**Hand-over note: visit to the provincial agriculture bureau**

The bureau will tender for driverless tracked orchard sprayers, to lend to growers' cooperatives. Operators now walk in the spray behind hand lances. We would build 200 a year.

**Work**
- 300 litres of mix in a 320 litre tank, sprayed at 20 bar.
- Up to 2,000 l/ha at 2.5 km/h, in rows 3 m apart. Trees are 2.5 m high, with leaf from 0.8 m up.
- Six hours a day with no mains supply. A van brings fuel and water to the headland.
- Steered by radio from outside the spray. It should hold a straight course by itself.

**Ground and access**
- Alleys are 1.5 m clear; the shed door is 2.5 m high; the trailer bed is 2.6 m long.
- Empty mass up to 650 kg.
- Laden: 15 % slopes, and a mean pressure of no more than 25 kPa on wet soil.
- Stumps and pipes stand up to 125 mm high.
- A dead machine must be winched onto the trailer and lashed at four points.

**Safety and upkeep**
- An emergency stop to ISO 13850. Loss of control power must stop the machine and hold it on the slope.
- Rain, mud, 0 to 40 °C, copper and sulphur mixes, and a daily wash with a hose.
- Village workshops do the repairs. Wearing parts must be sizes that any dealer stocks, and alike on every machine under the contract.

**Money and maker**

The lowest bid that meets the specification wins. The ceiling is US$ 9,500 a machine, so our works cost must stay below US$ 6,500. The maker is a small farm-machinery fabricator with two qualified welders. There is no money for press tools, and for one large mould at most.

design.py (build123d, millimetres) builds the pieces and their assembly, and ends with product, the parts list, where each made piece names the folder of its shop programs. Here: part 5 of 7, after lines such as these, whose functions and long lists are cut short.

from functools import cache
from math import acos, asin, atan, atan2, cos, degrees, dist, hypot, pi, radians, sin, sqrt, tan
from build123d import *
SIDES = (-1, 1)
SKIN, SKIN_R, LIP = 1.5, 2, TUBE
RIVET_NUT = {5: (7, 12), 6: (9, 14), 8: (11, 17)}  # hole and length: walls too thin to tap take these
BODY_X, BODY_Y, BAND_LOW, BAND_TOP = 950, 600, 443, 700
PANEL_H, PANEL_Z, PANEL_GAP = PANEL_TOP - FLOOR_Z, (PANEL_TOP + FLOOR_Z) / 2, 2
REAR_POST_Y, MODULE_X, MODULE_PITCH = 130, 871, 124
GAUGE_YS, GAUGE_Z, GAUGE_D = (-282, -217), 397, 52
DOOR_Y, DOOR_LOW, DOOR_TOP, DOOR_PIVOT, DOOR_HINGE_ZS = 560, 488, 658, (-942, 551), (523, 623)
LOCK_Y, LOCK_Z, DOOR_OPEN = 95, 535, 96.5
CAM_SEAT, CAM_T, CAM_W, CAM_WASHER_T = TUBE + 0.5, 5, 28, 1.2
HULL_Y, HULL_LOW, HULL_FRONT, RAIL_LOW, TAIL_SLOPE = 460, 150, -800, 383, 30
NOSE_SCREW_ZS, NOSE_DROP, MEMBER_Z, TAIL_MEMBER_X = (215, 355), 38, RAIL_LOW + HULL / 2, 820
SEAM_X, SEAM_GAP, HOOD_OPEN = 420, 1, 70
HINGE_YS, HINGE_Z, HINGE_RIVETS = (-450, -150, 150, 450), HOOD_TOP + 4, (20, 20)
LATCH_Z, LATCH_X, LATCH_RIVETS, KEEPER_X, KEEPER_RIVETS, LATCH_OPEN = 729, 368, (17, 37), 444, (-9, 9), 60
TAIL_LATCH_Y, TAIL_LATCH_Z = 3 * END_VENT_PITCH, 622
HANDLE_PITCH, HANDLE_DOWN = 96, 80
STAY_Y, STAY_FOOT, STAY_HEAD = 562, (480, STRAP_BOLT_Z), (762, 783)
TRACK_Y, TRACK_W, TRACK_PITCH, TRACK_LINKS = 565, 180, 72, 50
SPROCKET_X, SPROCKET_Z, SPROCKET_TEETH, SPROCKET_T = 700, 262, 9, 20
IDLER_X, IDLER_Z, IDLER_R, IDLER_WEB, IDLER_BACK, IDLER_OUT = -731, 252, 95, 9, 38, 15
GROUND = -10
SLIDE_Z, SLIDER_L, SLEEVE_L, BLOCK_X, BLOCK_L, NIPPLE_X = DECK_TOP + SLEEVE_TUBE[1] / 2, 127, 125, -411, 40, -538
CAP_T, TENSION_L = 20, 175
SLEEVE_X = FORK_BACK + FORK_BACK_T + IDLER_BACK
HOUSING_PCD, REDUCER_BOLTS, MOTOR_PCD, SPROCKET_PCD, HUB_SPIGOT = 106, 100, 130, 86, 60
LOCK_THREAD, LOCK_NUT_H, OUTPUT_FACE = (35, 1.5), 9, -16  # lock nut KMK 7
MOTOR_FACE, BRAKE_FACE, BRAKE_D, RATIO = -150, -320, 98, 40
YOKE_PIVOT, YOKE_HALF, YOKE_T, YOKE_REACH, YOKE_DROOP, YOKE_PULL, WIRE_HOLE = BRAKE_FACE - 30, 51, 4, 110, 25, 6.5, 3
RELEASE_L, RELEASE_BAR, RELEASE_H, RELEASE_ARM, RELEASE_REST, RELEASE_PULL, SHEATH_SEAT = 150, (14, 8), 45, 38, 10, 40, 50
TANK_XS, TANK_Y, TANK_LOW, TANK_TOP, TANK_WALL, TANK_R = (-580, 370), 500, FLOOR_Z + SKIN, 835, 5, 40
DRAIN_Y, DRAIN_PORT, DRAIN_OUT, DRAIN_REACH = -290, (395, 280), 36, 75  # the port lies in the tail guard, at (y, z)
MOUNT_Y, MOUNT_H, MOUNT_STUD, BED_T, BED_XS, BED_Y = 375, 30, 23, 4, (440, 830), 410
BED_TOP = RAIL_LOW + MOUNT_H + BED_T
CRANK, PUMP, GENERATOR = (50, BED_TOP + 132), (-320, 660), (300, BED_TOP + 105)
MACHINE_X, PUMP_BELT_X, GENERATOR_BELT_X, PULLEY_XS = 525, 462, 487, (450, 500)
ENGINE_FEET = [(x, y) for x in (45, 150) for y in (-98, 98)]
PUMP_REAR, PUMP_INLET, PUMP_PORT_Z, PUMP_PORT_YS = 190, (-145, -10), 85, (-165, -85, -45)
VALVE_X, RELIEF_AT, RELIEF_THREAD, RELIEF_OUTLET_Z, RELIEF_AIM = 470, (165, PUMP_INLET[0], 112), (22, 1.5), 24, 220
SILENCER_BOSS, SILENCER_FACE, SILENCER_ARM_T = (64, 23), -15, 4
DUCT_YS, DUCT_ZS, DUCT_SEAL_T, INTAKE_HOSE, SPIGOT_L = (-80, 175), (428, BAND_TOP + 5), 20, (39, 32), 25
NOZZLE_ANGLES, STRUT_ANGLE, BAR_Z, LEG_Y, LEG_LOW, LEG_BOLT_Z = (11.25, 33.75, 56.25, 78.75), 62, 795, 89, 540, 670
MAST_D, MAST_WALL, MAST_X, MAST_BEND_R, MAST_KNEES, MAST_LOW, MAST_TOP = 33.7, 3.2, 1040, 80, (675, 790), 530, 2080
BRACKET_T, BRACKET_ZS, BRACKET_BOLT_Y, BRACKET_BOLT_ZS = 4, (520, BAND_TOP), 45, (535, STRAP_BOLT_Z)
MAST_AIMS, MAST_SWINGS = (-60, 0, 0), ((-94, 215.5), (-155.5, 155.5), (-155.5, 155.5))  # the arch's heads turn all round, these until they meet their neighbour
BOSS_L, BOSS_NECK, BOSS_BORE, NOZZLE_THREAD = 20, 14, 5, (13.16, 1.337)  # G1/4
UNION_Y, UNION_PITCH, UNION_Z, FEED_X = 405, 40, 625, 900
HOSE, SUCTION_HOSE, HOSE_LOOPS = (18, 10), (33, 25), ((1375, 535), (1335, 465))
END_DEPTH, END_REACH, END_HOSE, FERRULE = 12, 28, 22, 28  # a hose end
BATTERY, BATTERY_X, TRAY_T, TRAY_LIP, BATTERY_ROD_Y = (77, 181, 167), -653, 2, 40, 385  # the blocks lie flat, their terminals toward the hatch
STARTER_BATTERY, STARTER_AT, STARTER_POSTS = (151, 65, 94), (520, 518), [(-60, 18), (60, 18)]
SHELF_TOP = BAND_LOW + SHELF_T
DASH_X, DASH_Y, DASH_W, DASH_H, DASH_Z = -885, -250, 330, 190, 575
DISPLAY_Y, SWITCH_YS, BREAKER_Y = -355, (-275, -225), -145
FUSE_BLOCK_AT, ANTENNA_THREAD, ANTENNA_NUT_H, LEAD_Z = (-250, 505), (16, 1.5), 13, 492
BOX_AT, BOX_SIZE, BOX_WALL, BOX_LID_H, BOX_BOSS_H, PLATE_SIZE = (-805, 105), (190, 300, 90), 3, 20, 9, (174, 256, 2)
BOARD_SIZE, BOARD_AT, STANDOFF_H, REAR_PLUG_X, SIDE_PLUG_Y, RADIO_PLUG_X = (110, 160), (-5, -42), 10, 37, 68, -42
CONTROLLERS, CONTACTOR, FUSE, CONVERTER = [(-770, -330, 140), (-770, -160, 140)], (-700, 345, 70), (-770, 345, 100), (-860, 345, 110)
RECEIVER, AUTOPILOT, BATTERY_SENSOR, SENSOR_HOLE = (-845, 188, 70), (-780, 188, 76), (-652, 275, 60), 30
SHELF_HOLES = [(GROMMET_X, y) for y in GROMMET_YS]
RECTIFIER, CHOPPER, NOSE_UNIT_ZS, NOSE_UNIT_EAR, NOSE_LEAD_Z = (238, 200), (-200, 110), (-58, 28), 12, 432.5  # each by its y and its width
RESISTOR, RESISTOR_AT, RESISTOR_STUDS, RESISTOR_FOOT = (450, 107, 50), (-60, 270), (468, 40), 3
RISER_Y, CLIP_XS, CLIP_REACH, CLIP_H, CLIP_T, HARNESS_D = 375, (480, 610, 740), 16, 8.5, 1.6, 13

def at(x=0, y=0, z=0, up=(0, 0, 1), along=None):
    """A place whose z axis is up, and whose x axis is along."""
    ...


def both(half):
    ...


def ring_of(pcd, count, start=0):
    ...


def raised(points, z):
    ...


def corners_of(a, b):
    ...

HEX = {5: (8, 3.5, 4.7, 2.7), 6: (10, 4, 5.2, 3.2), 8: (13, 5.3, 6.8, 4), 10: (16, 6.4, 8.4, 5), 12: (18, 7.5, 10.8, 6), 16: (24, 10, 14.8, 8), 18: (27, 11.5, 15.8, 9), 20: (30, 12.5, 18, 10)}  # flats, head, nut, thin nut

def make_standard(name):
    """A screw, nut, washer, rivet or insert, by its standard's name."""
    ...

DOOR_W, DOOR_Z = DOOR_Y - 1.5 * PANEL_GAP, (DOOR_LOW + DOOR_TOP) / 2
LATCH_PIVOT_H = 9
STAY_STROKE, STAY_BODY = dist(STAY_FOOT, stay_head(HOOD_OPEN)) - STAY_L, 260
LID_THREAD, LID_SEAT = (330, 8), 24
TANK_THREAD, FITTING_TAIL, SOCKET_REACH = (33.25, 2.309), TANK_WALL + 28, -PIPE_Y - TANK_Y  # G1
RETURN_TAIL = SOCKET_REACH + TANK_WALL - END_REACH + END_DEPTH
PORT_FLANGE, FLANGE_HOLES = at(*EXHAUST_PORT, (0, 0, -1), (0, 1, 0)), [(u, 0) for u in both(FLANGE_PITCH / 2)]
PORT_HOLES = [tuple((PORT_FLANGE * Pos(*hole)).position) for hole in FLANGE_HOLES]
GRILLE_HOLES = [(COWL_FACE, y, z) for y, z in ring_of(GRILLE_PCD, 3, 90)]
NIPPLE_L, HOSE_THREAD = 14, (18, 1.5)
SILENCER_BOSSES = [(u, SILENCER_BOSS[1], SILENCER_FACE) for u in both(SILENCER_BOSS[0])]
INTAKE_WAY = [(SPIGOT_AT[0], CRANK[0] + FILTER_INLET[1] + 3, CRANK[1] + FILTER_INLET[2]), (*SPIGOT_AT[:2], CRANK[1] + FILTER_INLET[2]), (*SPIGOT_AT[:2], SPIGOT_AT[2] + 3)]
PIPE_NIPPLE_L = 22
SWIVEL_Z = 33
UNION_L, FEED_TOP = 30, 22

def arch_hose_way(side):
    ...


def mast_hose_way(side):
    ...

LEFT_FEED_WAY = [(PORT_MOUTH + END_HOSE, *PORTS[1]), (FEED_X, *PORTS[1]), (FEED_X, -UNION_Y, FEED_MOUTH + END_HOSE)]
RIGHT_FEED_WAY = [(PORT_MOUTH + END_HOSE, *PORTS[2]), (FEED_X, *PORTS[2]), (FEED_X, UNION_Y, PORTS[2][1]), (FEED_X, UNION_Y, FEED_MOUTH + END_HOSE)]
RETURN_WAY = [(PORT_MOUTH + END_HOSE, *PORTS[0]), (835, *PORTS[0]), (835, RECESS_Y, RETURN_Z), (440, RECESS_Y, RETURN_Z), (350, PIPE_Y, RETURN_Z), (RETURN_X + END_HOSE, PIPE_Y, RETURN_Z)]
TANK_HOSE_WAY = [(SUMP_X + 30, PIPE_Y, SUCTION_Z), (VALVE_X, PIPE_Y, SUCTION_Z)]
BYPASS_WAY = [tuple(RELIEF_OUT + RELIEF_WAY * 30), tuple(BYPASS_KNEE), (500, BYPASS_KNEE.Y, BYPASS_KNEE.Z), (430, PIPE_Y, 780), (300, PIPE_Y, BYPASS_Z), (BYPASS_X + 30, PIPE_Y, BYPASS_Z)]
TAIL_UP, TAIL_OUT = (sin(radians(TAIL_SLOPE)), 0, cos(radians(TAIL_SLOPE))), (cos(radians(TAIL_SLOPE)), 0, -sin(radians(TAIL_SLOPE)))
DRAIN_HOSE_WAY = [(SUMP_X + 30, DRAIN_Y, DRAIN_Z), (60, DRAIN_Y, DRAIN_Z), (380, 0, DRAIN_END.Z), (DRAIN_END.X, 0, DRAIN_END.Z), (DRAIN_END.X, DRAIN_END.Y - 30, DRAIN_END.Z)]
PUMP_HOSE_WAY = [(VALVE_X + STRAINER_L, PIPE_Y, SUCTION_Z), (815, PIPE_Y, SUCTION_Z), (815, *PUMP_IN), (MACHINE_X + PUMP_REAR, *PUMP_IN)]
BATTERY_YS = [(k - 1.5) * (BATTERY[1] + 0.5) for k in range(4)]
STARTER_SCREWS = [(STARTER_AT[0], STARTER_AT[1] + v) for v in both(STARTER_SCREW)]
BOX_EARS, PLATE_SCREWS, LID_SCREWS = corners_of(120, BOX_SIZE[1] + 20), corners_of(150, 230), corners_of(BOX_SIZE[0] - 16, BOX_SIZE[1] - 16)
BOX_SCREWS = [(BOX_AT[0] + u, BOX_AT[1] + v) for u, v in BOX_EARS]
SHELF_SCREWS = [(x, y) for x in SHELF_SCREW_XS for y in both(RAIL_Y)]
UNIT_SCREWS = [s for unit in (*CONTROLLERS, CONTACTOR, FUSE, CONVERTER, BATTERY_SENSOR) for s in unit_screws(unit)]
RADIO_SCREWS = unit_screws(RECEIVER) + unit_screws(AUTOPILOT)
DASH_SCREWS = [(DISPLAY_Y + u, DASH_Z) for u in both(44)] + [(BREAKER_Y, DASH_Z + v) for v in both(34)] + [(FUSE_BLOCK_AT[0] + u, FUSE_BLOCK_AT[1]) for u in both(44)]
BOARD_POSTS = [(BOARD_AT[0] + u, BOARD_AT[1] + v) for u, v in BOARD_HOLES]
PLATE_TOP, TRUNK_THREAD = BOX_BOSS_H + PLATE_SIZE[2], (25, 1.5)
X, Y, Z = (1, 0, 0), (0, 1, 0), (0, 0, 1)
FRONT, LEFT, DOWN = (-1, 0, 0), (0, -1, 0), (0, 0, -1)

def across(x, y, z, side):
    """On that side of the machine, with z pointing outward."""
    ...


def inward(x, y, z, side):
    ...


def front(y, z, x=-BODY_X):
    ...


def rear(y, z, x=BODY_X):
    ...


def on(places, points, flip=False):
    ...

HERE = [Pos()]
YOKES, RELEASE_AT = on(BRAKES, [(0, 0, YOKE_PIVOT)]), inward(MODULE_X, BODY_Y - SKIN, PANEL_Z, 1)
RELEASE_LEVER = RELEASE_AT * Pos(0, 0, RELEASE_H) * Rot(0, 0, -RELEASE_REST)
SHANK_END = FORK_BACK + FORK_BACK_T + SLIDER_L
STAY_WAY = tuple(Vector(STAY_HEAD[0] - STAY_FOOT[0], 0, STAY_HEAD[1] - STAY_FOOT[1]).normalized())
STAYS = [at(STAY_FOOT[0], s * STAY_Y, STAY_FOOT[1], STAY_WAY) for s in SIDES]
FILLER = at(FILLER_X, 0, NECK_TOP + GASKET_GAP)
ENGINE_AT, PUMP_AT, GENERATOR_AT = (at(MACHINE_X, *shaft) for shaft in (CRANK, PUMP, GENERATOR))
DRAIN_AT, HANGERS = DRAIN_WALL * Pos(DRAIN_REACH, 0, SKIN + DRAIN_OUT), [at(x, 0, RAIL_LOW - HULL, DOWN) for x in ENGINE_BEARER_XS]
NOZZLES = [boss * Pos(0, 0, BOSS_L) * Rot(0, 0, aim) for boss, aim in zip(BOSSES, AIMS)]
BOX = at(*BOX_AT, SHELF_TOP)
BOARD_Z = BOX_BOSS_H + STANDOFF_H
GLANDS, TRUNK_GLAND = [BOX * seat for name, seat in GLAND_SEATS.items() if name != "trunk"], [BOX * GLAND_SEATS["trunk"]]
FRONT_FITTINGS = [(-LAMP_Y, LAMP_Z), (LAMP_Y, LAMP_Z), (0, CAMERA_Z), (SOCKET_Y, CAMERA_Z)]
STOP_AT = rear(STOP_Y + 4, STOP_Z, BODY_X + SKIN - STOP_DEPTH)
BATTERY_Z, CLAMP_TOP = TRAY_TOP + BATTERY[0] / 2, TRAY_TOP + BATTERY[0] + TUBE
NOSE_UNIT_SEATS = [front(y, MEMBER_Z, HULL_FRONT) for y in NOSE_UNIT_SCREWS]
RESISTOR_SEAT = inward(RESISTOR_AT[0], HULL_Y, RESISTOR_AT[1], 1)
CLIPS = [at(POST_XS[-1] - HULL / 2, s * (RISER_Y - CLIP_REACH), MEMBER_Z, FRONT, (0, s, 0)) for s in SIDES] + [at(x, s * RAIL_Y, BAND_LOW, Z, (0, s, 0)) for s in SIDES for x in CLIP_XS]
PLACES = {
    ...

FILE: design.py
    "Battery nut": [at(BATTERY_X, y, CLAMP_TOP) for y in both(BATTERY_ROD_Y)],
    "Starter battery": [at(*STARTER_AT, BAND_LOW)],
    "Starter strap": [at(*STARTER_AT, BAND_LOW)],
    "Starter screw": on(HERE, raised(STARTER_SCREWS, BAND_LOW + SKIN)),
    "Shelf": [at(0, 0, BAND_LOW)],
    "Shelf nut": on(HERE, raised(UNIT_SCREWS + BOX_SCREWS, SHELF_TOP)),
    "Shelf screw": on(HERE, raised(SHELF_SCREWS, SHELF_TOP)),
    "Grommet": on(HERE, raised(SHELF_HOLES, BAND_LOW)),
    "Dash": [at(DASH_X, 0, SHELF_TOP)],
    "Display": [front(DISPLAY_Y, DASH_Z, DASH_X + 2)],
    "Breaker": [front(BREAKER_Y, DASH_Z, DASH_X + 2)],
    "Fuse block": [front(*FUSE_BLOCK_AT, DASH_X + 2)],
    "Push switch": [front(y, DASH_Z, DASH_X) for y in SWITCH_YS],
    "Switch nut": [rear(y, DASH_Z, DASH_X + 2) for y in SWITCH_YS],
    "Dash screw": [front(y, z, DASH_X) for y, z in DASH_SCREWS],
    "Control box": [BOX],
    "Box screw": on(HERE, raised(BOX_SCREWS, SHELF_TOP + 3)),
    "Mounting plate": [BOX * Pos(0, 0, BOX_BOSS_H)],
    "Plate screw": on([BOX], raised(PLATE_SCREWS, PLATE_TOP)),
    "Box nut": on(HERE, raised(RADIO_SCREWS, SHELF_TOP + BOX_BOSS_H), True),
    "Box gasket": [BOX * Pos(0, 0, BOX_SIZE[2] - 1.5)],
    "Control box lid": [BOX * Pos(0, 0, BOX_SIZE[2])],
    "Box lid screw": on([BOX], raised(LID_SCREWS, BOX_SIZE[2] + BOX_LID_H)),
    "Gland": GLANDS,
    "Gland nut": on(GLANDS, [(0, 0, -BOX_WALL)], True),
    "Trunk gland": TRUNK_GLAND,
    "Trunk gland nut": on(TRUNK_GLAND, [(0, 0, -BOX_WALL)], True),
    "Standoff": on([BOX], raised(BOARD_POSTS, BOX_BOSS_H)),
    "Control board": [BOX * Pos(*BOARD_AT, BOARD_Z)],
    "Board screw": on([BOX], raised(BOARD_POSTS, BOARD_Z + 1.6)),
    "Receiver": [at(*RECEIVER[:2], SHELF_TOP + PLATE_TOP)],
    "Antenna": [at(MAST_X, 0, MAST_TOP + BRACKET_T + ANTENNA_NUT_H)],
    "Antenna nut": [at(MAST_X, 0, MAST_TOP + BRACKET_T)],
    "Autopilot": [at(*AUTOPILOT[:2], SHELF_TOP + PLATE_TOP)],
    "Radio screw": on(HERE, raised(RADIO_SCREWS, SHELF_TOP + PLATE_TOP + 3)),
    "Motor controller": [at(x, y, SHELF_TOP) for x, y, _ in CONTROLLERS],
    "Contactor": [at(*CONTACTOR[:2], SHELF_TOP)],
    "Fuse holder": [at(*FUSE[:2], SHELF_TOP)],
    "Converter": [at(*CONVERTER[:2], SHELF_TOP)],
    "Battery sensor": [at(*BATTERY_SENSOR[:2], SHELF_TOP)],
    "Unit screw": on(HERE, raised(UNIT_SCREWS, SHELF_TOP + 3)),
    "Start module": [inward(MODULE_X, BODY_Y - SKIN, PANEL_Z, -1)],
    "Rectifier": [front(RECTIFIER[0], MEMBER_Z, HULL_FRONT)],
    "Brake chopper": [front(CHOPPER[0], MEMBER_Z, HULL_FRONT)],
    "Nose unit screw": on(NOSE_UNIT_SEATS, [(0, 0, 4)]),
    "Brake resistor": [RESISTOR_SEAT],
    "Resistor stud": on([RESISTOR_SEAT], corners_of(*RESISTOR_STUDS)),
    "Resistor nut": on([RESISTOR_SEAT], raised(corners_of(*RESISTOR_STUDS), RESISTOR_FOOT)),
    "Cable clip": CLIPS,
    "Clip screw": on(CLIPS, [(0, 0, CLIP_T)]),
    "Module screw": [across(MODULE_X, BODY_Y, PANEL_Z + v, s) for s in SIDES for v in both(MODULE_PITCH / 2)],
    "Head lamp": [front(*place) for place in FRONT_FITTINGS[:2]],
    "Lamp lens": [front(*place, -BODY_X - 9) for place in FRONT_FITTINGS[:2]],
    "Camera": [front(*FRONT_FITTINGS[2])],
    "Charging socket": [front(*FRONT_FITTINGS[3])],
    "Fitting nut": [rear(*place, SKIN - BODY_X) for place in FRONT_FITTINGS],
    "Stop guard": [STOP_AT],
    "Stop button": [STOP_AT],
    "Stop nut": on([STOP_AT], [(0, 0, -SKIN)], True),
    "Pressure gauge": [rear(GAUGE_YS[0], GAUGE_Z)],
    "Level gauge": [rear(GAUGE_YS[1], GAUGE_Z)],
    "Gauge nut": [front(y, GAUGE_Z, BODY_X - SKIN) for y in GAUGE_YS],
}
SHAPES = {}


def lifted(point):
    """A drawn point, with its height taken from the ground."""
    x, y, z = point
    return [x, y, z - GROUND]


def copies(name, shape):
    SHAPES[name] = shape
    return [Pos(0, 0, -GROUND) * place * shape for place in PLACES[name]]


STANDARD = {
    "Belly screw": "ISO4017 M6x16", "Nose screw": "ISO4017 M6x16", "Mudguard nut": "CLINCH M6", "Apron nut": "CLINCH M5", "Bulkhead nut": "CLINCH M6",
    "Cam screw": "ISO4017 M5x12", "Lock nut": "ISO4035 M20x1.5", "Strap rivet": "RIVET 4x3", "Strap bolt": "ISO4017 M8x35", "Hinge rivet": "RIVET 4x3",
    "Handle screw": "ISO7380 M5x12", "Latch rivet": "RIVET 4x3", "Stay nut": "ISO7040 M6", "Beam bolt": "ISO4017 M12x70", "Tie bolt": "ISO4017 M10x25",
    "Axle bolt": "ISO4017 M12x25", "Top washer": "ISO7089 M10", "Top bolt": "ISO4017 M10x20", "Idler bolt": "ISO4017 M16x30", "Tension screw": "ROD M20x175",
    "Tension nut": "ISO4032 M20", "Tension lock nut": "ISO4032 M20", "Housing screw": "ISO4762 M8x20", "Sprocket bolt": "ISO4017 M10x35", "Arm bolt": "ISO4017 M12x35",
    "Reducer screw": "ISO4762 M10x25", "Motor screw": "ISO4762 M8x20", "Tank strap bolt": "ISO4762 M10x80", "Ring screw": "ISO7380 M5x25",
    "Ring nut": "ISO7040 M5", "Strainer screw": "ISO4762 M6x16", "Mount nut": "ISO7040 M8", "Engine bolt": "ISO4017 M10x20", "Exhaust bolt": "ISO4017 M8x20",
    "Slot nut": "ISO7040 M8", "Slot washer": "ISO7089 M8", "Pulley bolt": "ISO4017 M8x25", "Guard screw": "ISO4762 M6x10", "Silencer bolt": "ISO4017 M8x16",
    "Shield screw": "ISO7380 M5x10", "Bracket bolt": "ISO4017 M10x25", "Clamp bolt": "ISO4017 M6x80", "Clamp nut": "ISO7040 M6",
    "Battery rod": "ROD M6x130", "Battery nut": "ISO7040 M6", "Starter screw": "ISO4762 M6x12", "Shelf screw": "ISO4762 M6x16", "Switch nut": "ISO4035 M20x1.5",
    "Dash screw": "ISO7380 M4x10", "Box screw": "ISO4762 M5x16", "Box nut": "CLINCH M5", "Box lid screw": "ISO4762 M4x30", "Gland": "GLAND M16",
    "Standoff": "STANDOFF M3x10", "Board screw": "ISO4762 M3x6", "Radio screw": "ISO4762 M5x8", "Unit screw": "ISO4762 M5x16", "Module screw": "ISO7380 M5x10",
    "Fitting nut": "ISO4035 M20x1.5", "Beam washer": "ISO7089 M12", "Beam dowel": "ISO2338 12x30", "Arm washer": "ISO7089 M12", "Screen nut": "CLINCH M6",
    "Screen screw": "ISO4762 M6x10", "Plate screw": "ISO4762 M4x8", "Bar screw": "ISO4762 M6x16",
    "Duct screw": "ISO4762 M6x12", "Nose unit screw": "ISO4017 M6x16", "Resistor nut": "ISO4032 M6", "Clip screw": "ISO4762 M6x12", "Leg bolt": "ISO4017 M6x35", "Leg nut": "ISO7040 M6", "Strap lock nut": "ISO4035 M10",
}


def standard(name):
    return copies(name, make_standard(STANDARD[name]))


# ---------------------------------------------------------------- pieces

GREY, WHITE, DARK, ZINC, STEEL, BRASS = "#5d636d paint", "#e9ebec paint", "#343d4b paint", "zinc steel", "stainless steel", "brass"
BLACK, RUBBER, ALLOY = "#23272d plastic", "black rubber", "aluminium"
S235, DC01, C45, INOX = "mild steel S235", "steel DC01", "steel C45", "stainless steel 304"


def made(material, finish, *names):
    return {name: {"folder": name.lower().replace(" ", "_"), "material": material, "finish": finish} for name in names}


def bought(what, finish, material, grams, *threads, **more):
    return {"bought": what, "finish": finish, "material": material, "grams": grams, **({"threads": list(threads)} if threads else {}), **more}


def male(d, pitch, start, end):
    start, end = ((0, 0, v) if isinstance(v, (int, float)) else v for v in (start, end))
    return {"male": True, "d": d, "pitch": pitch, "from": list(start), "to": list(end)}


def female(d, pitch, start, end):
    return {**male(d, pitch, start, end), "male": False}


def tapped(d, pitch, points, way):
    return [female(d, pitch, p, tuple(Vector(p) + Vector(way))) for p in points]


def hose_piece(what, name_way, size):
    length = sum(dist(a, b) for a, b in zip(name_way, name_way[1:]))
    return bought(what, RUBBER, "rubber EPDM", round(length * (size[0] ** 2 - size[1] ** 2) * pi / 4 * 1.3e-3), tube=size[0])


REDUCER, MOTOR = "planetary reducer 40:1, size 120, hollow shaft 30", "brushless motor 48 V 1200 W 3000 rpm with Hall sensors and 48 V spring brake 8 N m with hand release"
RELEASE = "ratchet hand lever with Bowden cable and normally closed switch"
ENGINE, DYNAMO = "petrol engine 190F 8.1 kW 3600 rpm with governor, automatic choke, oil alert and 12 V starter motor", "permanent magnet generator 48 V 5 kW"
TRIPLEX, NOZZLE = "triplex plunger pump 45 l/min 25 bar with three-wire pressure sender (12 V supply, 0.5-4.5 V output) and 12 V 48 W clutch pulley", "brass swivel nozzle G1/4, 1.0 mm, with friction seal and sealing washer"
LID, STRAINER, DRAIN = "screw lid 330 with its ring, flat seal and breather", "suction strainer 25 mm with ball valve", "angle ball valve with G1 wall nipple and 25 mm hose tail"
PRESSURE_HOSE, SUCTION = "spray hose 10 x 18, 60 bar", "suction hose 25 x 33 with wire helix, least bend radius 50"

PIECES = {
    **made(S235, GREY, "Sill", "Cross member", "Hull post", "Drive plate", "Main rail", "Engine bearer", "Tail strut", "Tail post", "Quarter plate", "Hull side",
           "Battery tray", "Battery stop", "Cross rail", "Strap bearer", "Lower side rail", "Upper side rail", "Upper rear rail", "Mast rail", "Front post", "Rear post", "Panel post", "Door stop",
           "Roller channel", "Beam deck", "Beam block", "Tension sleeve", "Tension block", "Roller post", "Arm block", "Fork cheek", "Fork back", "Fork shank", "Shank cap", "Outer arm",
           "Engine bed", "Pump stand", "Battery clamp", "Lower stay pin", "Sill sleeve", "Rail sleeve", "Nose post", "Deck rib", "Tank stop",
           "Nose member", "Bay member", "Tow eye", "Silencer arm", "Bracket sleeve", "Battery bar"),
    **made(DC01, GREY, "Tail guard", "Post cap", "Corner plate", "Left mudguard", "Right mudguard", "Side panel", "Engine side panel", "Left rear panel", "Right rear panel",
           "Front apron", "Rear apron", "Stop recess", "Door frame", "Tank floor", "Bulkhead", "Left door", "Right door", "Door tongue"),
    **made(DC01, WHITE, "Front hood top", "Hood bow", "Left hood side", "Right hood side", "Rear hood", "Front hood end", "Rear hood end", "Front left corner", "Front right corner", "Rear left corner", "Rear right corner"),
    **made(S235, WHITE, "Upper stay pin", "Stay plate"),
    **made("aluminium 5052-H32", GREY, "Belly plate", "Nose plate", "Shelf", "Dash"),
    **made("aluminium 5052-H32", ALLOY, "Belt guard", "Belt screen", "Mounting plate", "Air duct", "Duct face", "Duct spigot"),
    **made(DC01, "#26282b paint", "Heat shield", "Shield top"),
    **made(C45, GREY, "Top roller", "Arm boss", "Bearing housing", "Sprocket hub"),
    **made("cast iron", GREY, "Roller", "Idler"),
    **made("wear steel 450 HB", "blackened steel", "Sprocket"),
    **made(C45, ZINC, "Roller axle", "Idler axle", "Top axle", "Sprocket shaft", "Engine pulley", "Generator pulley"),
    **made("free-cutting steel 11SMnPb30", ZINC, "Tie bar", "Roller shield", "Idler shield", "Hub spacer"),
    **made(S235, ZINC, "Pulley washer", "Starter strap", "Lock cam"),
    **made(INOX, STEEL, "Hood strap", "Tank strap", "Strap lug", "Pipe clamp", "Exhaust pipe", "Exhaust flange"),
    **made(S235, DARK, "Mast bracket", "Mast gusset", "Bar tie", "Crown tie", "Mast top"),
    **made("structural steel S355", DARK, "Mast"),
    **made(INOX, DARK, "Arch leg", "Arch bar", "Arch strut", "Arch half", "Pipe plug", "Pipe nipple", "Mast pipe", "Nozzle boss"),
    **made("HDPE", "#c8452f plastic", "Tank"),
    **made("FR4", "green", "Control board"),
    **{name: {"bought": standard} for name, standard in STANDARD.items()},
    **{f"{name} bearing {ring}": bought(f"ball bearing {number}-2RS", STEEL, "steel", grams)
       for name, number, masses in (("Roller", 6204, (40, 70)), ("Top", 6202, (15, 30)), ("Idler", 6205, (45, 85)), ("Arm", 6205, (45, 85))) for ring, grams in zip(("inner", "outer"), masses)},
    "Shaft bearing inner": bought("ball bearing 6207-2RS", STEEL, "steel", 100),
    "Shaft bearing outer": bought("ball bearing 6207-2RS", STEEL, "steel", 190),
    "Hub bearing inner": bought("ball bearing 6207-2RS", STEEL, "steel", 100),
    "Hub bearing outer": bought("ball bearing 6207-2RS", STEEL, "steel", 190),
    "Shaft seal": bought("double-lip shaft seal 50 x 72 x 8", RUBBER, "rubber NBR", 28),
    "Shaft nut": bought("self-locking nut DIN 985 M20 x 1.5", ZINC, "steel", 60, female(20, 1.5, 0, 20)),
    "Bearing nut": bought("self-locking bearing nut KMK 7, M35 x 1.5", STEEL, "steel", 65, female(*LOCK_THREAD, 0, LOCK_NUT_H)),
    "Reducer key": bought("parallel key DIN 6885 A 8 x 7 x 50", STEEL, "steel", 21),
    "Hub key": bought("parallel key DIN 6885 A 10 x 8 x 56", STEEL, "steel", 34),
    "Track": bought("rubber track belt 180 x 72 x 50 with steel cords and links", "#2b2c2c rubber", "rubber NR", 24000),
    "Grease nipple": bought("grease nipple DIN 71412 M6", ZINC, "steel", 4, male(6, 1, 0, -3.8)),
    **{name: bought(f"flush blind rivet nut M{d}, knurled", ZINC, "steel", grams, female(d, pitch, 0, -RIVET_NUT[d][1]))
       for name, d, pitch, grams in (("Shelf nut", 5, 0.8, 2), ("Frame nut", 6, 1, 4), ("Bearer nut", 8, 1.25, 6))},
    "Weld nut": bought("weld nut DIN 929 M8", GREY, S235, 5, female(8, 1.25, 0, 6.5)),
    "Reducer case": bought(REDUCER, "#3a4f7a paint", "steel", 5500, *tapped(8, 1.25, raised(ring_of(MOTOR_PCD, 4), MOTOR_FACE), (0, 0, 14))),
    "Reducer output": bought(REDUCER, STEEL, "steel", 2800),
    "Reducer input": bought(REDUCER, STEEL, "steel", 600),
    "Motor stator": bought(MOTOR, ALLOY, "aluminium", 5600),
    "Motor rotor": bought(MOTOR, STEEL, "steel", 2400),
    "Motor brake": bought(MOTOR, "#26282b paint", "steel", 1300),
    "Brake lever": bought(MOTOR, ZINC, "steel", 110),
    "Release base": bought(RELEASE, BLACK, "aluminium", 180, *tapped(5, 0.8, [(0, v, 0) for v in both(MODULE_PITCH / 2)], (0, 0, 12))),
    "Release lever": bought(RELEASE, "#c0281e plastic", "aluminium", 80),
    "Hinge fixed leaf": bought("stainless butt hinge 60 x 60", "#6d7378 paint", INOX, 34),
    "Hinge moving leaf": bought("stainless butt hinge 60 x 60", "#6d7378 paint", INOX, 28),
    "Handle": bought("bow handle 96 with foot plates, M5", "chrome", "zinc", 100, *tapped(5, 0.8, [(u, 0, 0) for u in both(HANDLE_PITCH / 2)], (0, 0, 12))),
    "Latch base": bought("toggle latch 90 with keeper", STEEL, INOX, 25),
    "Latch lever": bought("toggle latch 90 with keeper", STEEL, INOX, 45),
    "Tail latch base": bought("toggle latch 120", STEEL, INOX, 25),
    "Tail latch lever": bought("toggle latch 120", STEEL, INOX, 50),
    "Latch keeper": bought("keeper for toggle latches 90 and 120", STEEL, INOX, 9),
    "Corner trim": bought("self-gripping edge trim for 1.5 mm sheet", RUBBER, "rubber EPDM", 9),
    "Stay cylinder": bought("self-locking gas spring 8/18, 210 stroke, 80 N", "#26282b paint", "steel", 170),
    "Stay rod": bought("self-locking gas spring 8/18, 210 stroke, 80 N", "chrome", "steel", 110),
    "Door hinge post": bought("concealed weld-on door hinge", GREY, S235, 45),
    "Door hinge leaf": bought("concealed weld-on door hinge", GREY, S235, 20),
    "Lock case": bought("cabinet cam lock with handle and detent", "chrome", "zinc", 80, male(20, 1.5, -SKIN, -16)),
    "Lock handle": bought("cabinet cam lock with handle and detent", "chrome", "zinc", 80, female(5, 0.8, 0.1 - CAM_SEAT - CAM_T, 13.1 - CAM_SEAT - CAM_T)),
    "Cam washer": bought("wide washer ISO 7093 M5", ZINC, "steel", 1.5),
    "Strap liner": bought("self-adhesive EPDM strip 30 x 3, 1.63 m", RUBBER, "rubber EPDM", 175),
    "Filler ring": bought(LID, BLACK, "PP", 330),
    "Ring gasket": bought("closed-cell EPDM foam gasket for the ring of a 330 tank lid", RUBBER, "foam", 20),
    "Ring washer": bought("bonded sealing washer 5.3 x 19, stainless with EPDM", STEEL, INOX, 2),
    "Lid seal": bought(LID, "#b5402e rubber", "rubber EPDM", 45),
    "Filler lid": bought(LID, "#2f3a46 plastic", "PP", 720),
    "Filler basket": bought("filler basket strainer 300 x 200", BLACK, "PP", 260),
    "Level sensor": bought("three-wire reed level sender 375 mm with gasket, 12 V supply, 0.5-4.5 V output", STEEL, INOX, 160, male(16, 1.5, TANK_WALL, 16)),
    "Sensor nut": bought("gland nut M16 x 1.5", BLACK, "PA6", 2, female(16, 1.5, 0, 5)),
    "Suction fitting": bought("tank fitting G1 with dip tube and gasket", BLACK, "PP", 130, male(*TANK_THREAD, TANK_WALL, FITTING_TAIL)),
    "Drain fitting": bought("tank fitting G1 with gasket", BLACK, "PP", 25, male(*TANK_THREAD, TANK_WALL, FITTING_TAIL)),
    "Bypass fitting": bought("tank fitting G1 with 240 mm return tube and gasket", BLACK, "PP", 110, male(*TANK_THREAD, TANK_WALL, FITTING_TAIL)),
    "Suction nut": bought("back nut G1", BLACK, "PP", 10, female(*TANK_THREAD, 0, 9)),

    "Suction elbow": bought("hose elbow G1 x 25", BLACK, "PP", 30, female(*TANK_THREAD, -33, -17)),
    "Return fitting": bought("tank fitting M18 x 1.5 with dip tube, 1.8 mm stirring jet and gasket", BRASS, "brass", 380, male(*HOSE_THREAD, TANK_WALL, RETURN_TAIL)),
    "Back nut": bought("back nut M18 x 1.5", STEEL, INOX, 14, female(*HOSE_THREAD, 0, 7)),
    "Strainer": bought(STRAINER, BLACK, "PP", 520),
    "Stop valve ball": bought(STRAINER, "#c0281e plastic", "PP", 30),
    "Drain valve": bought(DRAIN, BLACK, "PP", 220, male(*TANK_THREAD, *[(-DRAIN_REACH, 0, -DRAIN_OUT - SKIN - z) for z in (0, FITTING_TAIL - TANK_WALL)])),
    "Drain valve ball": bought(DRAIN, "#c0281e plastic", "PP", 30),
    "Valve block": bought("block of two solenoid valves 12 V 12 W, 40 bar", BRASS, "brass", 1500, male(*HOSE_THREAD, (FEED_X - BODY_X + SKIN, 0, FEED_TOP), (FEED_X - BODY_X + SKIN, 0, FEED_TOP + NIPPLE_L)),
                          *[male(*HOSE_THREAD, (SKIN, u, 0), (UNION_L, u, 0)) for u in both(UNION_PITCH / 2)]),
    "Tank hose": hose_piece(SUCTION, TANK_HOSE_WAY, SUCTION_HOSE),
    "Pump hose": hose_piece(SUCTION, PUMP_HOSE_WAY, SUCTION_HOSE),
    "Return hose": hose_piece(PRESSURE_HOSE, RETURN_WAY, HOSE),
    "Left feed hose": hose_piece(PRESSURE_HOSE, LEFT_FEED_WAY, HOSE),
    "Right feed hose": hose_piece(PRESSURE_HOSE, RIGHT_FEED_WAY, HOSE),
    "Left arch hose": hose_piece(PRESSURE_HOSE, arch_hose_way(-1), HOSE),
    "Right arch hose": hose_piece(PRESSURE_HOSE, arch_hose_way(1), HOSE),
    "Left mast hose": hose_piece(PRESSURE_HOSE, mast_hose_way(-1), HOSE),
    "Right mast hose": hose_piece(PRESSURE_HOSE, mast_hose_way(1), HOSE),
    "Drain hose": hose_piece(SUCTION, DRAIN_HOSE_WAY, SUCTION_HOSE),
    "Bypass hose": hose_piece(SUCTION, BYPASS_WAY, SUCTION_HOSE),
    "Hose hanger": bought("rubber-lined pipe clip 32-35 with M8 stud", ZINC, "steel", 55, male(8, 1.25, 0, -14)),
    "Exhaust gasket": bought("exhaust gasket for a 190F engine", STEEL, "copper", 12),
    "Exhaust flex": bought("corrugated stainless exhaust hose DN25 x 440, lagged, with 28 mm weld ends", STEEL, INOX, 300),
    "Exhaust sleeve": bought("exhaust wrap of woven basalt fibre, 50 wide, with stainless ties", "#8a7c62 rubber", "cloth", 50),
    "Duct seal": bought("self-adhesive soft EPDM foam strip 25 x 30, 0.95 m", RUBBER, "foam", 70),
    "Intake hose": hose_piece("rubber hose elbow 90 degrees, 32 mm bore", INTAKE_WAY, INTAKE_HOSE),
    "Intake clip": bought("worm drive hose clip 32-50", STEEL, INOX, 22),
    "Hose clip": bought("worm drive hose clip 25-40", STEEL, INOX, 20),
    "Hose end": bought("crimp hose end DN10, M18 x 1.5", "#c9c4a4 paint", INOX, 70, female(*HOSE_THREAD, 0, END_DEPTH)),
    "Hose elbow": bought("crimp hose elbow DN10, M18 x 1.5", "#c9c4a4 paint", INOX, 85, female(*HOSE_THREAD, 0, END_DEPTH)),
    "Rubber mount": bought("rubber mount 40 x 30 with two M8 x 23 studs", RUBBER, "steel", 90, male(8, 1.25, 0, -MOUNT_STUD), male(8, 1.25, MOUNT_H, MOUNT_H + MOUNT_STUD)),
    "Engine": bought(ENGINE, "#a3231d paint", "aluminium", 25000, *tapped(10, 1.5, raised(ENGINE_FEET, BED_TOP - CRANK[1]), (0, 0, 16)), *tapped(8, 1.25, PORT_HOLES, (0, 0, 14)), *tapped(6, 1, GRILLE_HOLES, (-12, 0, 0))),
    "Crankshaft": bought(ENGINE, STEEL, "steel", 8000, female(8, 1.25, (PULLEY_XS[0] + 1 - MACHINE_X, 0, 0), (PULLEY_XS[0] + 25 - MACHINE_X, 0, 0))),
    **{name: bought("cup head bolt ISO 8678 M8 x 30", ZINC, "steel", 16, male(8, 1.25, -4, -30)) for name in ("Generator bolt", "Pump bolt")},
    "Generator case": bought(DYNAMO, ALLOY, "aluminium", 9000),
    "Generator rotor": bought(DYNAMO, STEEL, "steel", 6000, female(8, 1.25, (PULLEY_XS[0] + 1 - MACHINE_X, 0, 0), (PULLEY_XS[0] + 25 - MACHINE_X, 0, 0))),
    "Pump": bought(TRIPLEX, "#b9a25a paint", "brass", 8100, female(*RELIEF_THREAD, RELIEF_AT, tuple(Vector(RELIEF_AT) - Vector(0, 0, 15))),
                   *[male(*HOSE_THREAD, (PUMP_REAR, y, PUMP_PORT_Z), (PUMP_REAR + NIPPLE_L, y, PUMP_PORT_Z)) for y in PUMP_PORT_YS]),
    "Relief valve": bought("adjustable pressure relief valve M22 x 1.5, 25 bar, 50 l/min, with swivelling 25 mm hose tail", BRASS, "brass", 520, male(*RELIEF_THREAD, 0, -13)),
    "Pump crank": bought(TRIPLEX, "#26282b paint", "steel", 5000),
    "Pump belt": bought("cogged narrow V-belt XPA 1307", RUBBER, "rubber CR", 140),
    "Generator belt": bought("cogged narrow V-belt XPA 832", RUBBER, "rubber CR", 90),
    "Silencer": bought("flanged silencer for a 190F petrol engine", "#26282b paint", "steel", 1600, *tapped(8, 1.25, SILENCER_BOSSES, (0, 0, 17)), *tapped(8, 1.25, raised(FLANGE_HOLES, SILENCER_FACE), (0, 0, 10))),
    "Mast cap": bought("rubber tube plug 34 with cable hole", RUBBER, "rubber EPDM", 13),
    "Leg cap": bought("rubber tube plug 18", RUBBER, "rubber EPDM", 4),
    "Nozzle stem": bought(NOZZLE, BRASS, "brass", 55, male(*NOZZLE_THREAD, 0, -9)),
    "Nozzle head": bought(NOZZLE, BRASS, "brass", 85),
    "Nozzle tip": bought(NOZZLE, STEEL, INOX, 18),
    "Battery": bought("sealed AGM lead battery 12 V 20 Ah with terminal boots", BLACK, "ABS", 6800),
    "Starter battery": bought("sealed AGM lead battery 12 V 9 Ah with terminal boots", BLACK, "ABS", 2700),
    "Battery pad": bought("self-adhesive EPDM foam pad 50 x 24 x 5", RUBBER, "foam", 1),
    "Grommet": bought("open grommet 46", RUBBER, "rubber EPDM", 5),
    "Display": bought("battery display 48 V", BLACK, "ABS", 70, *tapped(4, 0.7, [(u, 0, 0) for u in both(44)], (0, 0, -10))),
    "Breaker": bought("two-pole DC breaker 100 A", "white plastic", "PA6", 240, *tapped(4, 0.7, [(0, v, 0) for v in both(34)], (0, 0, -10))),
    "Fuse block": bought("three-way blade fuse block 58 V with minus bar: 15 A, 10 A, 2 A", BLACK, "PA6", 80, *tapped(4, 0.7, [(u, 0, 0) for u in both(44)], (0, 0, -10))),
    "Push switch": bought("sealed push switch 20 mm, 12 V 3 A", STEEL, INOX, 25, male(20, 1.5, -2, -20)),
    "Gland nut": bought("gland nut M16 x 1.5", BLACK, "PA6", 2, female(16, 1.5, 0, 5)),
    "Trunk gland": bought("cable gland M25 x 1.5", BLACK, "PA6", 18, male(*TRUNK_THREAD, -BOX_WALL, -9)),
    "Trunk gland nut": bought("gland nut M25 x 1.5", BLACK, "PA6", 3, female(*TRUNK_THREAD, 0, 6)),
    "Control box": bought("IP66 enclosure 190 x 300 with feet and pressure vent, drilled for its glands", "#b9bbb8 plastic", "PC", 620,
                          *tapped(4, 0.7, raised(PLATE_SCREWS, BOX_BOSS_H), (0, 0, -7)), *tapped(4, 0.7, raised(LID_SCREWS, BOX_SIZE[2]), (0, 0, -14))),
    "Control box lid": bought("clear lid for an IP66 enclosure 190 x 300", "clear", "PC", 290),
    "Box gasket": bought("lid seal for an IP66 enclosure 190 x 300", RUBBER, "rubber EPDM", 4),
    "Receiver": bought("radio receiver 2.4 GHz with video link, 5 V, paired with a hand transmitter with screen", BLACK, "ABS", 40),
    "Antenna": bought("flexible whip antenna 2.4 GHz, M16 foot with coaxial lead", BLACK, "TPU", 60, male(*ANTENNA_THREAD, 0, -11)),
    "Antenna nut": bought("weld nut DIN 929 M16 x 1.5", DARK, S235, 28, female(*ANTENNA_THREAD, 0, ANTENNA_NUT_H)),
    "Autopilot": bought("autopilot with inertial sensor, 5 V", "#d86a1e plastic", "ABS", 90),  # it holds a heading; the machine carries no satellite antenna
    "Motor controller": bought("brushless motor controller 48 V 60 A with brake output and fault contact", ALLOY, "aluminium", 950),
    "Contactor": bought("DC contactor 48 V 150 A, coil 12 V 6 W", BLACK, "PA6", 380),
    "Fuse holder": bought("ANL fuse 125 A in its holder", BLACK, "PA6", 130),
    "Converter": bought("DC converter 48 V to 12 V 20 A", ALLOY, "aluminium", 320),
    "Battery sensor": bought("Hall current sensor 100 A with temperature probe, for the charge regulator", BLACK, "PA6", 70),
    "Start module": bought("engine start and stop relay module 12 V with 16-way terminal strip", BLACK, "ABS", 220, *tapped(5, 0.8, [(0, v, 0) for v in both(MODULE_PITCH / 2)], (0, 0, 12))),
    "Rectifier": bought("potted rectifier and charge regulator 48 V 100 A on a 0.15 K/W heat sink with two IP68 fans, battery sensor input, charge current set to 6 A", ALLOY, "aluminium", 1700),
    "Brake chopper": bought("potted brake chopper 48 V 30 A with fault contact, set to 57 V", ALLOY, "aluminium", 450),
    "Brake resistor": bought("aluminium-housed brake resistor 2 ohm 1500 W, IP65, with 150 C thermal switch", ALLOY, "aluminium", 4200),
    "Resistor stud": bought("weld stud ISO 13918 M6 x 12", ZINC, S235, 3, male(6, 1, 12, 1)),
    "Cable clip": bought("rubber-cushioned P-clip DIN 3016 13 mm", RUBBER, "steel", 8),
    "Head lamp": bought("LED head lamp 12 V 15 W", "#b9bbb8 paint", "aluminium", 280, male(20, 1.5, -SKIN, -18)),
    "Lamp lens": bought("LED head lamp 12 V 15 W", "#eef2f8 plastic", "PC", 40),
    "Camera": bought("sealed camera 12 V 2 W", "chrome", "aluminium", 160, male(20, 1.5, -SKIN, -18)),
    "Charging socket": bought("capped charging socket 48 V 10 A", BLACK, "PA6", 25, male(20, 1.5, -SKIN, -24)),
    "Stop guard": bought("latching emergency stop switch 22 mm with guard", "#e3d622 plastic", "PA6", 70, male(22, 1.5, -SKIN, -20)),
    "Stop button": bought("latching emergency stop switch 22 mm with guard", "#a8261c plastic", "PA6", 15),
    "Stop nut": bought("ring nut M22 x 1.5", BLACK, "PA6", 3, female(22, 1.5, 0, 7)),
    "Pressure gauge": bought("electric pressure gauge 52 mm, 12 V, 40 bar, 0.5-4.5 V input", "chrome", INOX, 110, male(GAUGE_D, 1.5, -SKIN, -30)),
    "Level gauge": bought("electric level gauge 52 mm, 12 V, 0.5-4.5 V input", "chrome", INOX, 110, male(GAUGE_D, 1.5, -SKIN, -30)),
    "Gauge nut": bought("ring nut M52 x 1.5", BLACK, "PA6", 8, female(GAUGE_D, 1.5, 0, 7)),
}
PIECES["Tension screw"] |= {"material": S235, "finish": "blackened steel"}
for wetted in ("Ring screw", "Ring nut"):
    PIECES[wetted] |= {"material": INOX, "finish": STEEL}
PIECES["Shank cap"]["threads"] = [female(20, 2.5, 0, CAP_T)]
PIECES["Nozzle boss"]["threads"] = [female(*NOZZLE_THREAD, BOSS_L, BOSS_L - 11)]
PIECES["Pipe nipple"]["threads"] = [male(*HOSE_THREAD, PIPE_NIPPLE_L, 8)]


# ---------------------------------------------------------------- bodies and joints


def every(*names):
    return [f"{name}-{k + 1}" for name in names for k in range(len(PLACES[name]))]


def share(k, count, *names):
    """The k-th of count equal shares of each piece's copies: one side's, one roller's."""
    return [copy for name in names for n in [len(PLACES[name]) // count] for copy in every(name)[k * n:(k + 1) * n]]


def place_of(copy):
    name, _, number = copy.rpartition("-")
    return PLACES[name][int(number) - 1]


def axis_of(place):
    return [round(v, 6) for v in Plane(place).z_dir]


def hinge(name, on_body, point, axis, **more):
    return {"name": name, "type": "hinge", "on": on_body, "moves": name, "at": lifted(point), "axis": list(axis), **more}


NUT_RUN = BLOCK_X - HEX[20][2] - SHANK_END - CAP_T
BODIES, JOINTS, COUPLES, STOPS, LOOPS, DRIVEN = {"frame": every("Sill")}, [], [], [], [], []


def body(name, members, on_body, point, axis, **more):
    BODIES[name] = members
    JOINTS.append(hinge(name, on_body, point, axis, **more))


def stop(joint, value, *between):
    STOPS.append({"joint": joint, "at": value, "between": list(between)})


for k, (side, s) in enumerate(zip(("left", "right"), SIDES)):
    one = lambda name: share(k, 2, name)[0]
    sprocket, track, y = f"{side} sprocket", one("Track"), s * TRACK_Y
    body(sprocket, share(k, 2, "Sprocket", "Sprocket hub", "Sprocket bolt", "Sprocket shaft", "Hub key", "Reducer key", "Hub spacer", "Shaft nut", "Bearing nut", "Shaft bearing inner", "Hub bearing inner", "Arm bearing inner", "Reducer output"),
         "frame", (SPROCKET_X, y, SPROCKET_Z), LEFT)
    body(f"{side} rotor", share(k, 2, "Motor rotor", "Reducer input"), "frame", (SPROCKET_X, s * (HULL_Y + MOTOR_FACE), SPROCKET_Z), LEFT)
    COUPLES.append({"follows": f"{side} rotor", "drive": sprocket, "ratio": RATIO, "between": [one("Reducer input"), one("Reducer output")], "unit": True})
    DRIVEN.append({"joint": sprocket, "by": [one("Motor stator"), one("Motor rotor")], "rated": 120, "peak": 245, "speed": 450, "brake": True})
    body(f"{side} brake lever", [one("Brake lever")], "frame", YOKES[k].position, tuple(Plane(YOKES[k]).y_dir))
    COUPLES.append({"follows": f"{side} brake lever", "drive": "brake release", "ratio": YOKE_PULL / RELEASE_PULL, "cable": True})
    fork, nut, lock = (f"{side} {name}" for name in ("fork", "tension nut", "lock nut"))
    turns = 360 / 2.5
    body(fork, share(k, 2, "Fork cheek", "Fork back", "Fork shank", "Shank cap", "Tension screw", "Idler axle", "Idler bearing inner", "Idler shield", "Idler bolt"),
         "frame", (SLEEVE_X + SLEEVE_L / 2, y, SLIDE_Z), X, type="slide", range=[-IDLER_OUT, IDLER_BACK], after={nut: NUT_RUN * turns, lock: IDLER_OUT * turns}, holds_by=[one("Tension nut"), one("Tension block")])
    body(nut, [one("Tension nut")], fork, place_of(one("Tension nut")).position, FRONT, type="screw", pitch=2.5, range=[0, NUT_RUN * turns])
    body(lock, [one("Tension lock nut")], fork, place_of(one("Tension lock nut")).position, X, type="screw", pitch=2.5, range=[0, (SHANK_END + TENSION_L - BLOCK_X - BLOCK_L + 1) * turns], comes_out=True)
    stop(fork, IDLER_BACK, one("Fork back"), one("Tension sleeve"))
    stop(fork, -IDLER_OUT, one("Tension lock nut"), one("Tension block"))
    stop(nut, NUT_RUN * turns, one("Tension nut"), one("Shank cap"))
    wheels = [(f"{side} idler", share(k, 2, "Idler", "Idler bearing outer"), f"{side} fork")]
    wheels += [(f"{side} roller {n + 1}", share(5 * k + n, 10, "Roller", "Roller bearing outer"), "frame") for n in range(5)]
    for name, members, carrier in wheels:
        body(name, members, carrier, place_of(members[0]).position, LEFT)
        COUPLES.append({"follows": name, "drive": sprocket, "between": [members[0], one("Sprocket")], "belt": track})
    for n in range(2):
        body(f"{side} top roller {n + 1}", share(2 * k + n, 4, "Top roller", "Top bearing outer"), "frame", PLACES["Top roller"][2 * k + n].position, LEFT)
    body(f"{side} latch", [one("Latch lever")], "frame", (LATCH_X, s * (BODY_Y + LATCH_PIVOT_H), LATCH_Z), (0, 0, s), range=[0, LATCH_OPEN], holds_by=[one("Latch lever"), one("Latch base")])
    body(f"{side} tail latch", [one("Tail latch lever")], "frame", (BODY_X + LATCH_PIVOT_H, s * TAIL_LATCH_Y, TAIL_LATCH_Z), Y, range=[0, LATCH_OPEN], holds_by=[one("Tail latch lever"), one("Tail latch base")])
    body(f"{side} stay", [one("Stay cylinder")], "frame", STAYS[k].position, LEFT)
    body(f"{side} stay rod", [one("Stay rod")], f"{side} stay", STAYS[k].position + Vector(STAY_WAY) * (STAY_BODY - 6), STAY_WAY, type="slide")
    LOOPS.append({"between": [f"{side} stay rod", "rear hood"], "at": lifted((STAY_HEAD[0], s * STAY_Y, STAY_HEAD[1])), "axis": LEFT})
    body(f"{side} door", share(k, 2, "Door hinge leaf") + (every("Right door", "Lock case", "Lock nut") if k else every("Left door", "Door tongue")), "frame", (DOOR_PIVOT[0], s * DOOR_PIVOT[1], DOOR_Z), (0, 0, -s),
         range=[0, DOOR_OPEN], holds_by="hand", after={"door lock": 90} if k else {"door lock": 90, "right door": 90})

UNLATCHED = {f"{side} {latch}": LATCH_OPEN for side in ("left", "right") for latch in ("latch", "tail latch")}
body("door lock", every("Lock handle", "Lock cam", "Cam washer", "Cam screw"), "right door", (-BODY_X, LOCK_Y, LOCK_Z), X, holds_by=every("Lock handle", "Lock case"))
body("rear hood", every("Rear hood", "Rear hood end", "Rear left corner", "Rear right corner", "Hinge moving leaf", "Latch keeper", "Stay plate", "Upper stay pin") + share(1, 2, "Hinge rivet", "Latch rivet", "Handle", "Handle screw", "Stay nut", "Corner trim"),
     "frame", (SEAM_X, 0, HINGE_Z), LEFT, range=[0, HOOD_OPEN], after=UNLATCHED, holds_by=["Stay rod-1", "Stay cylinder-1"])
stop("rear hood", HOOD_OPEN, "Stay rod-1", "Stay cylinder-1")
body("filler lid", every("Filler lid"), "frame", (FILLER * Pos(0, 0, LID_SEAT)).position, Z, type="screw", pitch=LID_THREAD[1], range=[0, 720], comes_out=True)
body("stop valve", every("Stop valve ball"), "frame", PLACES["Stop valve ball"][0].position, DOWN, range=[0, 90], holds_by=every("Stop valve ball", "Strainer"))
body("drain valve", every("Drain valve ball"), "frame", DRAIN_AT.position, TAIL_OUT, range=[0, 90], holds_by=every("Drain valve ball", "Drain valve"))
body("stop button", every("Stop button"), "frame", STOP_AT.position + Vector(14, 0, 0), FRONT, type="slide", range=[0, 4], holds_by=every("Stop button", "Stop guard"))
body("brake release", every("Release lever"), "frame", RELEASE_LEVER.position, Y, range=[0, RELEASE_PULL], holds_by=every("Release lever", "Release base"))
body("engine", every("Crankshaft", "Engine pulley") + share(0, 2, "Pulley washer", "Pulley bolt"), "frame", ENGINE_AT.position, FRONT)
body("generator", every("Generator rotor", "Generator pulley") + share(1, 2, "Pulley washer", "Pulley bolt"), "frame", GENERATOR_AT.position, FRONT)
body("pump", every("Pump crank"), "frame", PUMP_AT.position, FRONT)
COUPLES.append({"follows": "generator", "drive": "engine", "between": every("Generator pulley", "Engine pulley"), "belt": "Generator belt-1"})
COUPLES.append({"follows": "pump", "drive": "engine", "between": every("Pump crank", "Engine pulley"), "belt": "Pump belt-1"})
DRIVEN.append({"joint": "engine", "by": every("Engine", "Crankshaft"), "rated": 21.5, "peak": 25, "speed": 21600})
SWINGS = [{}] * 2 * len(NOZZLE_ANGLES) + [{"range": sorted(s * a for a in swing)} for s in SIDES for swing in MAST_SWINGS]
for k, nozzle in enumerate(NOZZLES):
    body(f"nozzle {k + 1}", share(k, len(NOZZLES), "Nozzle head", "Nozzle tip"), "frame", (nozzle * Pos(0, 0, SWIVEL_Z)).position, X, **SWINGS[k], holds_by=share(k, len(NOZZLES), "Nozzle head", "Nozzle stem"))


# ---------------------------------------------------------------- joins


@cache
def bounds(copy):
    return (place_of(copy) * SHAPES[copy.rpartition("-")[0]]).bounding_box(optimal=False)


def touch(a, b, gap=0.3):
    p, q = bounds(a), bounds(b)
    return all(lo <= hi + gap for lo, hi in zip((*p.min, *q.min), (*q.max, *p.max)))


def joined(how, table):
    """Joins each copy of a piece to those copies of its mates that it lies against."""
    return [[a, b, how] for name, mates in table.items() for a in every(name) for b in every(*mates.split(", ")) if touch(a, b)]


WELDS = {  # MIG on tube and plate, stitched on panels; TIG on the hoods and the stainless pipes
    "Cross member": "Sill", "Nose member": "Main rail", "Bay member": "Main rail", "Tow eye": "Nose post", "Hull post": "Sill, Main rail", "Nose post": "Sill, Main rail", "Drive plate": "Sill, Main rail", "Engine bearer": "Main rail",
    "Tail strut": "Sill, Tail post", "Tail post": "Main rail, Cross rail", "Quarter plate": "Main rail, Tail post", "Hull side": "Sill, Main rail", "Resistor stud": "Hull side", "Tail guard": "Tail strut",
    "Battery tray": "Sill, Cross member", "Battery stop": "Battery tray, Right mudguard", "Strap bearer": "Main rail, Lower side rail", "Front post": "Lower side rail, Upper side rail, Cross rail", "Rear post": "Lower side rail, Upper side rail, Cross rail, Upper rear rail",
    "Mast rail": "Panel post", "Post cap": "Front post, Rear post", "Corner plate": "Upper side rail", "Left mudguard": "Lower side rail", "Right mudguard": "Lower side rail",
    "Panel post": "Lower side rail, Upper side rail, Cross rail, Upper rear rail", "Weld nut": "Rail sleeve",
    "Side panel": "Lower side rail, Upper side rail", "Engine side panel": "Lower side rail, Upper side rail", "Left rear panel": "Cross rail, Upper rear rail", "Right rear panel": "Cross rail, Upper rear rail",
    "Front apron": "Cross rail, Front post", "Rear apron": "Tail post", "Stop recess": "Rear apron", "Door frame": "Cross rail", "Door stop": "Cross rail", "Tank floor": "Strap bearer, Cross rail", "Bulkhead": "Tank floor, Cross rail", "Tank stop": "Tank floor",
    "Sill sleeve": "Sill", "Rail sleeve": "Upper side rail", "Bracket sleeve": "Upper rear rail, Mast rail, Strap bearer",
    "Lower stay pin": "Upper side rail", "Door hinge post": "Front post", "Door hinge leaf": "Left door, Right door", "Door tongue": "Left door",
    "Front hood top": "Hood bow, Front hood end, Left hood side, Right hood side", "Front hood end": "Front left corner, Front right corner", "Left hood side": "Front left corner", "Right hood side": "Front right corner",
    "Rear hood": "Rear hood end, Rear left corner, Rear right corner", "Rear hood end": "Rear left corner, Rear right corner", "Stay plate": "Rear hood, Upper stay pin",
    "Beam deck": "Roller channel", "Deck rib": "Roller channel, Beam deck", "Beam block": "Roller channel, Beam deck", "Tension sleeve": "Beam deck", "Tension block": "Beam deck", "Roller post": "Beam deck", "Arm block": "Beam deck",
    "Fork back": "Fork cheek, Fork shank", "Shank cap": "Fork shank, Tension screw", "Pump stand": "Engine bed", "Silencer arm": "Engine bed", "Exhaust flange": "Exhaust pipe", "Exhaust flex": "Exhaust pipe", "Duct face": "Air duct, Duct spigot", "Shield top": "Heat shield", "Strap lug": "Tank strap", "Dash": "Shelf",
    "Mast": "Mast bracket, Mast top", "Antenna nut": "Mast top", "Mast gusset": "Mast bracket, Mast", "Bar tie": "Mast, Arch bar", "Crown tie": "Mast, Arch half",
    "Arch leg": "Mast bracket, Arch bar", "Arch strut": "Arch bar, Arch half", "Arch bar": "Arch half", "Pipe plug": "Arch half, Mast pipe", "Pipe nipple": "Arch half, Mast pipe", "Nozzle boss": "Arch half, Mast pipe",
}
# Screws that go into tapped metal are set with medium thread lock, which has no join of its own
PRESSED = {  # inner rings are clamped endwise, and are drawn at their nominal size
    "Roller bearing outer": "Roller", "Roller bearing inner": "Roller axle", "Idler bearing outer": "Idler", "Idler bearing inner": "Idler axle", "Top bearing outer": "Top roller", "Top bearing inner": "Top axle",
    "Top axle": "Roller post", "Shaft bearing outer": "Bearing housing", "Shaft bearing inner": "Sprocket shaft", "Hub bearing inner": "Sprocket shaft", "Hub bearing outer": "Bearing housing",
    "Shaft seal": "Bearing housing", "Arm boss": "Outer arm", "Beam dowel": "Beam block",
    "Arm bearing inner": "Sprocket shaft", "Mudguard nut": "Left mudguard, Right mudguard", "Apron nut": "Rear apron", "Bulkhead nut": "Bulkhead", "Screen nut": "Belt screen", "Box nut": "Mounting plate", "Standoff": "Mounting plate", "Mast cap": "Mast", "Leg cap": "Arch leg",
    "Frame nut": "Sill, Main rail, Nose post, Battery tray, Nose member, Bay member", "Bearer nut": "Engine bearer", "Shelf nut": "Shelf",
}
STUCK = {"Strap liner": "Tank strap", "Duct seal": "Duct face"}  # self-adhesive
HOSES = {  # each hose, and the fittings at its two ends
    "Return hose-1": ("Hose end-1", "Hose elbow-1"), "Left feed hose-1": ("Hose end-2", "Hose end-4"), "Right feed hose-1": ("Hose end-3", "Hose end-5"),
    "Left mast hose-1": ("Hose end-6", "Hose end-10"), "Left arch hose-1": ("Hose end-7", "Hose elbow-2"), "Right mast hose-1": ("Hose end-8", "Hose end-11"), "Right arch hose-1": ("Hose end-9", "Hose elbow-3"),
}
CLIPPED = {"Tank hose-1": ("Suction elbow-1", "Strainer-1"), "Pump hose-1": ("Strainer-1", "Pump-1"), "Drain hose-1": ("Suction elbow-2", "Suction elbow-4"), "Bypass hose-1": ("Relief valve-1", "Suction elbow-3")}


def all_joins():
    rails, corners = every("Cross rail"), every("Front left corner", "Front right corner", "Rear left corner", "Rear right corner")
    joins = joined("weld", WELDS) + joined("press", PRESSED) + joined("snap", {"Grommet": "Shelf"}) + joined("glue", STUCK)
    joins += [[rail, mate, "weld"] for rail in rails[2:-2] for mate in every("Main rail", "Lower side rail")] + [[rails[-1], mate, "weld"] for mate in every("Upper side rail")]
    joins += [[trim, corner, "clamp"] for trim, corner in zip(every("Corner trim"), corners)]
    joins += [[line, end, "crimp"] for line, fittings in HOSES.items() for end in fittings]
    for k, (line, barbs) in enumerate(CLIPPED.items()):
        joins += [[line, barb, "press"] for barb in barbs] + [[line, clip, "clamp"] for clip in share(k, len(CLIPPED), "Hose clip")]
    joins += [[wrap, elbow, "tie"] for wrap, elbow in zip(every("Exhaust sleeve"), every("Exhaust pipe"))]
    joins += [["Intake hose-1", spigot, "press"] for spigot in every("Engine", "Duct spigot")] + [["Intake hose-1", clip, "clamp"] for clip in every("Intake clip")]
    joins += [[pad, seat, "glue"] for pad, seat in zip(every("Battery pad"), every("Battery stop") + every("Battery tray") * len(BATTERY_YS) + every("Starter strap"))]
    joins += [["Drain hose-1", hanger, "clamp"] for hanger in every("Hose hanger")]
    return joins + [["Filler basket-1", "Filler ring-1", "rests"]]


# ---------------------------------------------------------------- order of assembly


def put(members, way=None, travel=300, **more):
    """One step, from that way."""
    members = every(*members.split(", ")) if isinstance(members, str) else members
    return [{"put": members, **({"from": list(way), "travel": travel} if way else {}), **more}]


def fit(members, travel=60, sign=1):
    """Each copy comes along its own z axis: one step for each way."""
    steps, members = {}, every(*members.split(", ")) if isinstance(members, str) else members
    for copy in members:
        steps.setdefault(tuple(sign * v + 0 for v in axis_of(place_of(copy))), []).append(copy)
    return [step for way, some in steps.items() for step in put(some, way, travel)]


def via(*first, then=(0, 0, 800)):
    """A way in that ends along first, from above unless another way is given."""
    return {"path": [list(first), list(then)]}


FROM_BELOW = via(-70, 0, 0, then=(0, 0, -400))


def sides(name, travel=300, sign=1):
    return [step for k, s in enumerate(SIDES) for step in put(share(k, 2, name), (0, sign * s, 0), travel)]


def group(name, *steps):
    return [{"group": name, "steps": [step for some in steps for step in some]}]


def rings(name, k, count, travel=60):
    """A wheel's or housing's bearings, each with its two rings."""
    return [step for inner, outer in zip(share(k, count, f"{name} bearing inner"), share(k, count, f"{name} bearing outer")) for step in put([inner, outer], axis_of(place_of(inner)), travel)]


def wheel_group(name, k, count):
    mine = lambda piece: share(k, count, piece)
    return group(f"{name} {k + 1}", put(mine(name)), fit(mine(f"{name} axle"), 150), rings(name, k, count), fit(mine(f"{name} shield")))


def chassis_steps():
    rails, nuts = every("Cross rail"), every("Frame nut", "Bearer nut")
    ahead = [nut for nut in nuts if axis_of(place_of(nut))[0] < 0]
    return [
        put(["Sill-1"]), put("Cross member", Y), put(["Sill-2"], Y), put("Hull post, Nose post, Drive plate, Tail strut", Z), put("Battery tray", Z), put(share(0, 2, "Battery stop"), Z), put("Main rail", Z), put("Nose member, Bay member", Z), put("Tow eye", FRONT),
        put(["Engine bearer-1"], Y, 1000), put(["Engine bearer-2"], X), put("Tail post", X), sides("Quarter plate"), put(rails[1:-2] + every("Strap bearer"), Z), sides("Lower side rail"),
        put("Rear post", X), put("Front post", FRONT), put(rails[:1], Z, 400), put("Panel post", Z), put("Mast rail", Z), put("Upper side rail", Z), put(rails[-2:-1] + every("Upper rear rail"), Z), put("Post cap", Z),
        fit("Sill sleeve, Rail sleeve, Bracket sleeve"),
        group("left mudguard", put("Left mudguard"), fit(share(0, 2, "Mudguard nut"))), put(["@left mudguard"], LEFT),
        group("right mudguard", put("Right mudguard"), fit(share(1, 2, "Mudguard nut"))), put(["@right mudguard"], Y), put(share(1, 2, "Battery stop"), Z),
        fit("Weld nut"), fit("Lower stay pin"), sides("Hull side"), fit("Resistor stud"), fit("Tail guard"), put("Tank floor", Z, 500), put("Tank stop", Z, 500), put(rails[-1:], Z),
        group("bulkhead", put("Bulkhead"), fit("Bulkhead nut")), put(["@bulkhead"], **via(25, 0, 0)), fit("Side panel, Engine side panel, Left rear panel, Right rear panel, Front apron, Door frame"),
        group("rear apron", put("Rear apron"), fit("Apron nut"), put("Stop recess", FRONT)), put(["@rear apron"], X),
        group("left door", put("Left door"), put("Door tongue", X), put(share(0, 2, "Door hinge post", "Door hinge leaf"), X)),
        group("right door", put("Right door"), put(share(1, 2, "Door hinge post", "Door hinge leaf"), X)),
        *[put([f"@{side} door"], path=[[150, 0, 0], [0, 0, 400]]) for side in ("right", "left")], put("Door stop", Z), put("Corner plate", Z),
        put(ahead, **FROM_BELOW), fit([nut for nut in nuts if nut not in ahead], 30),
    ]
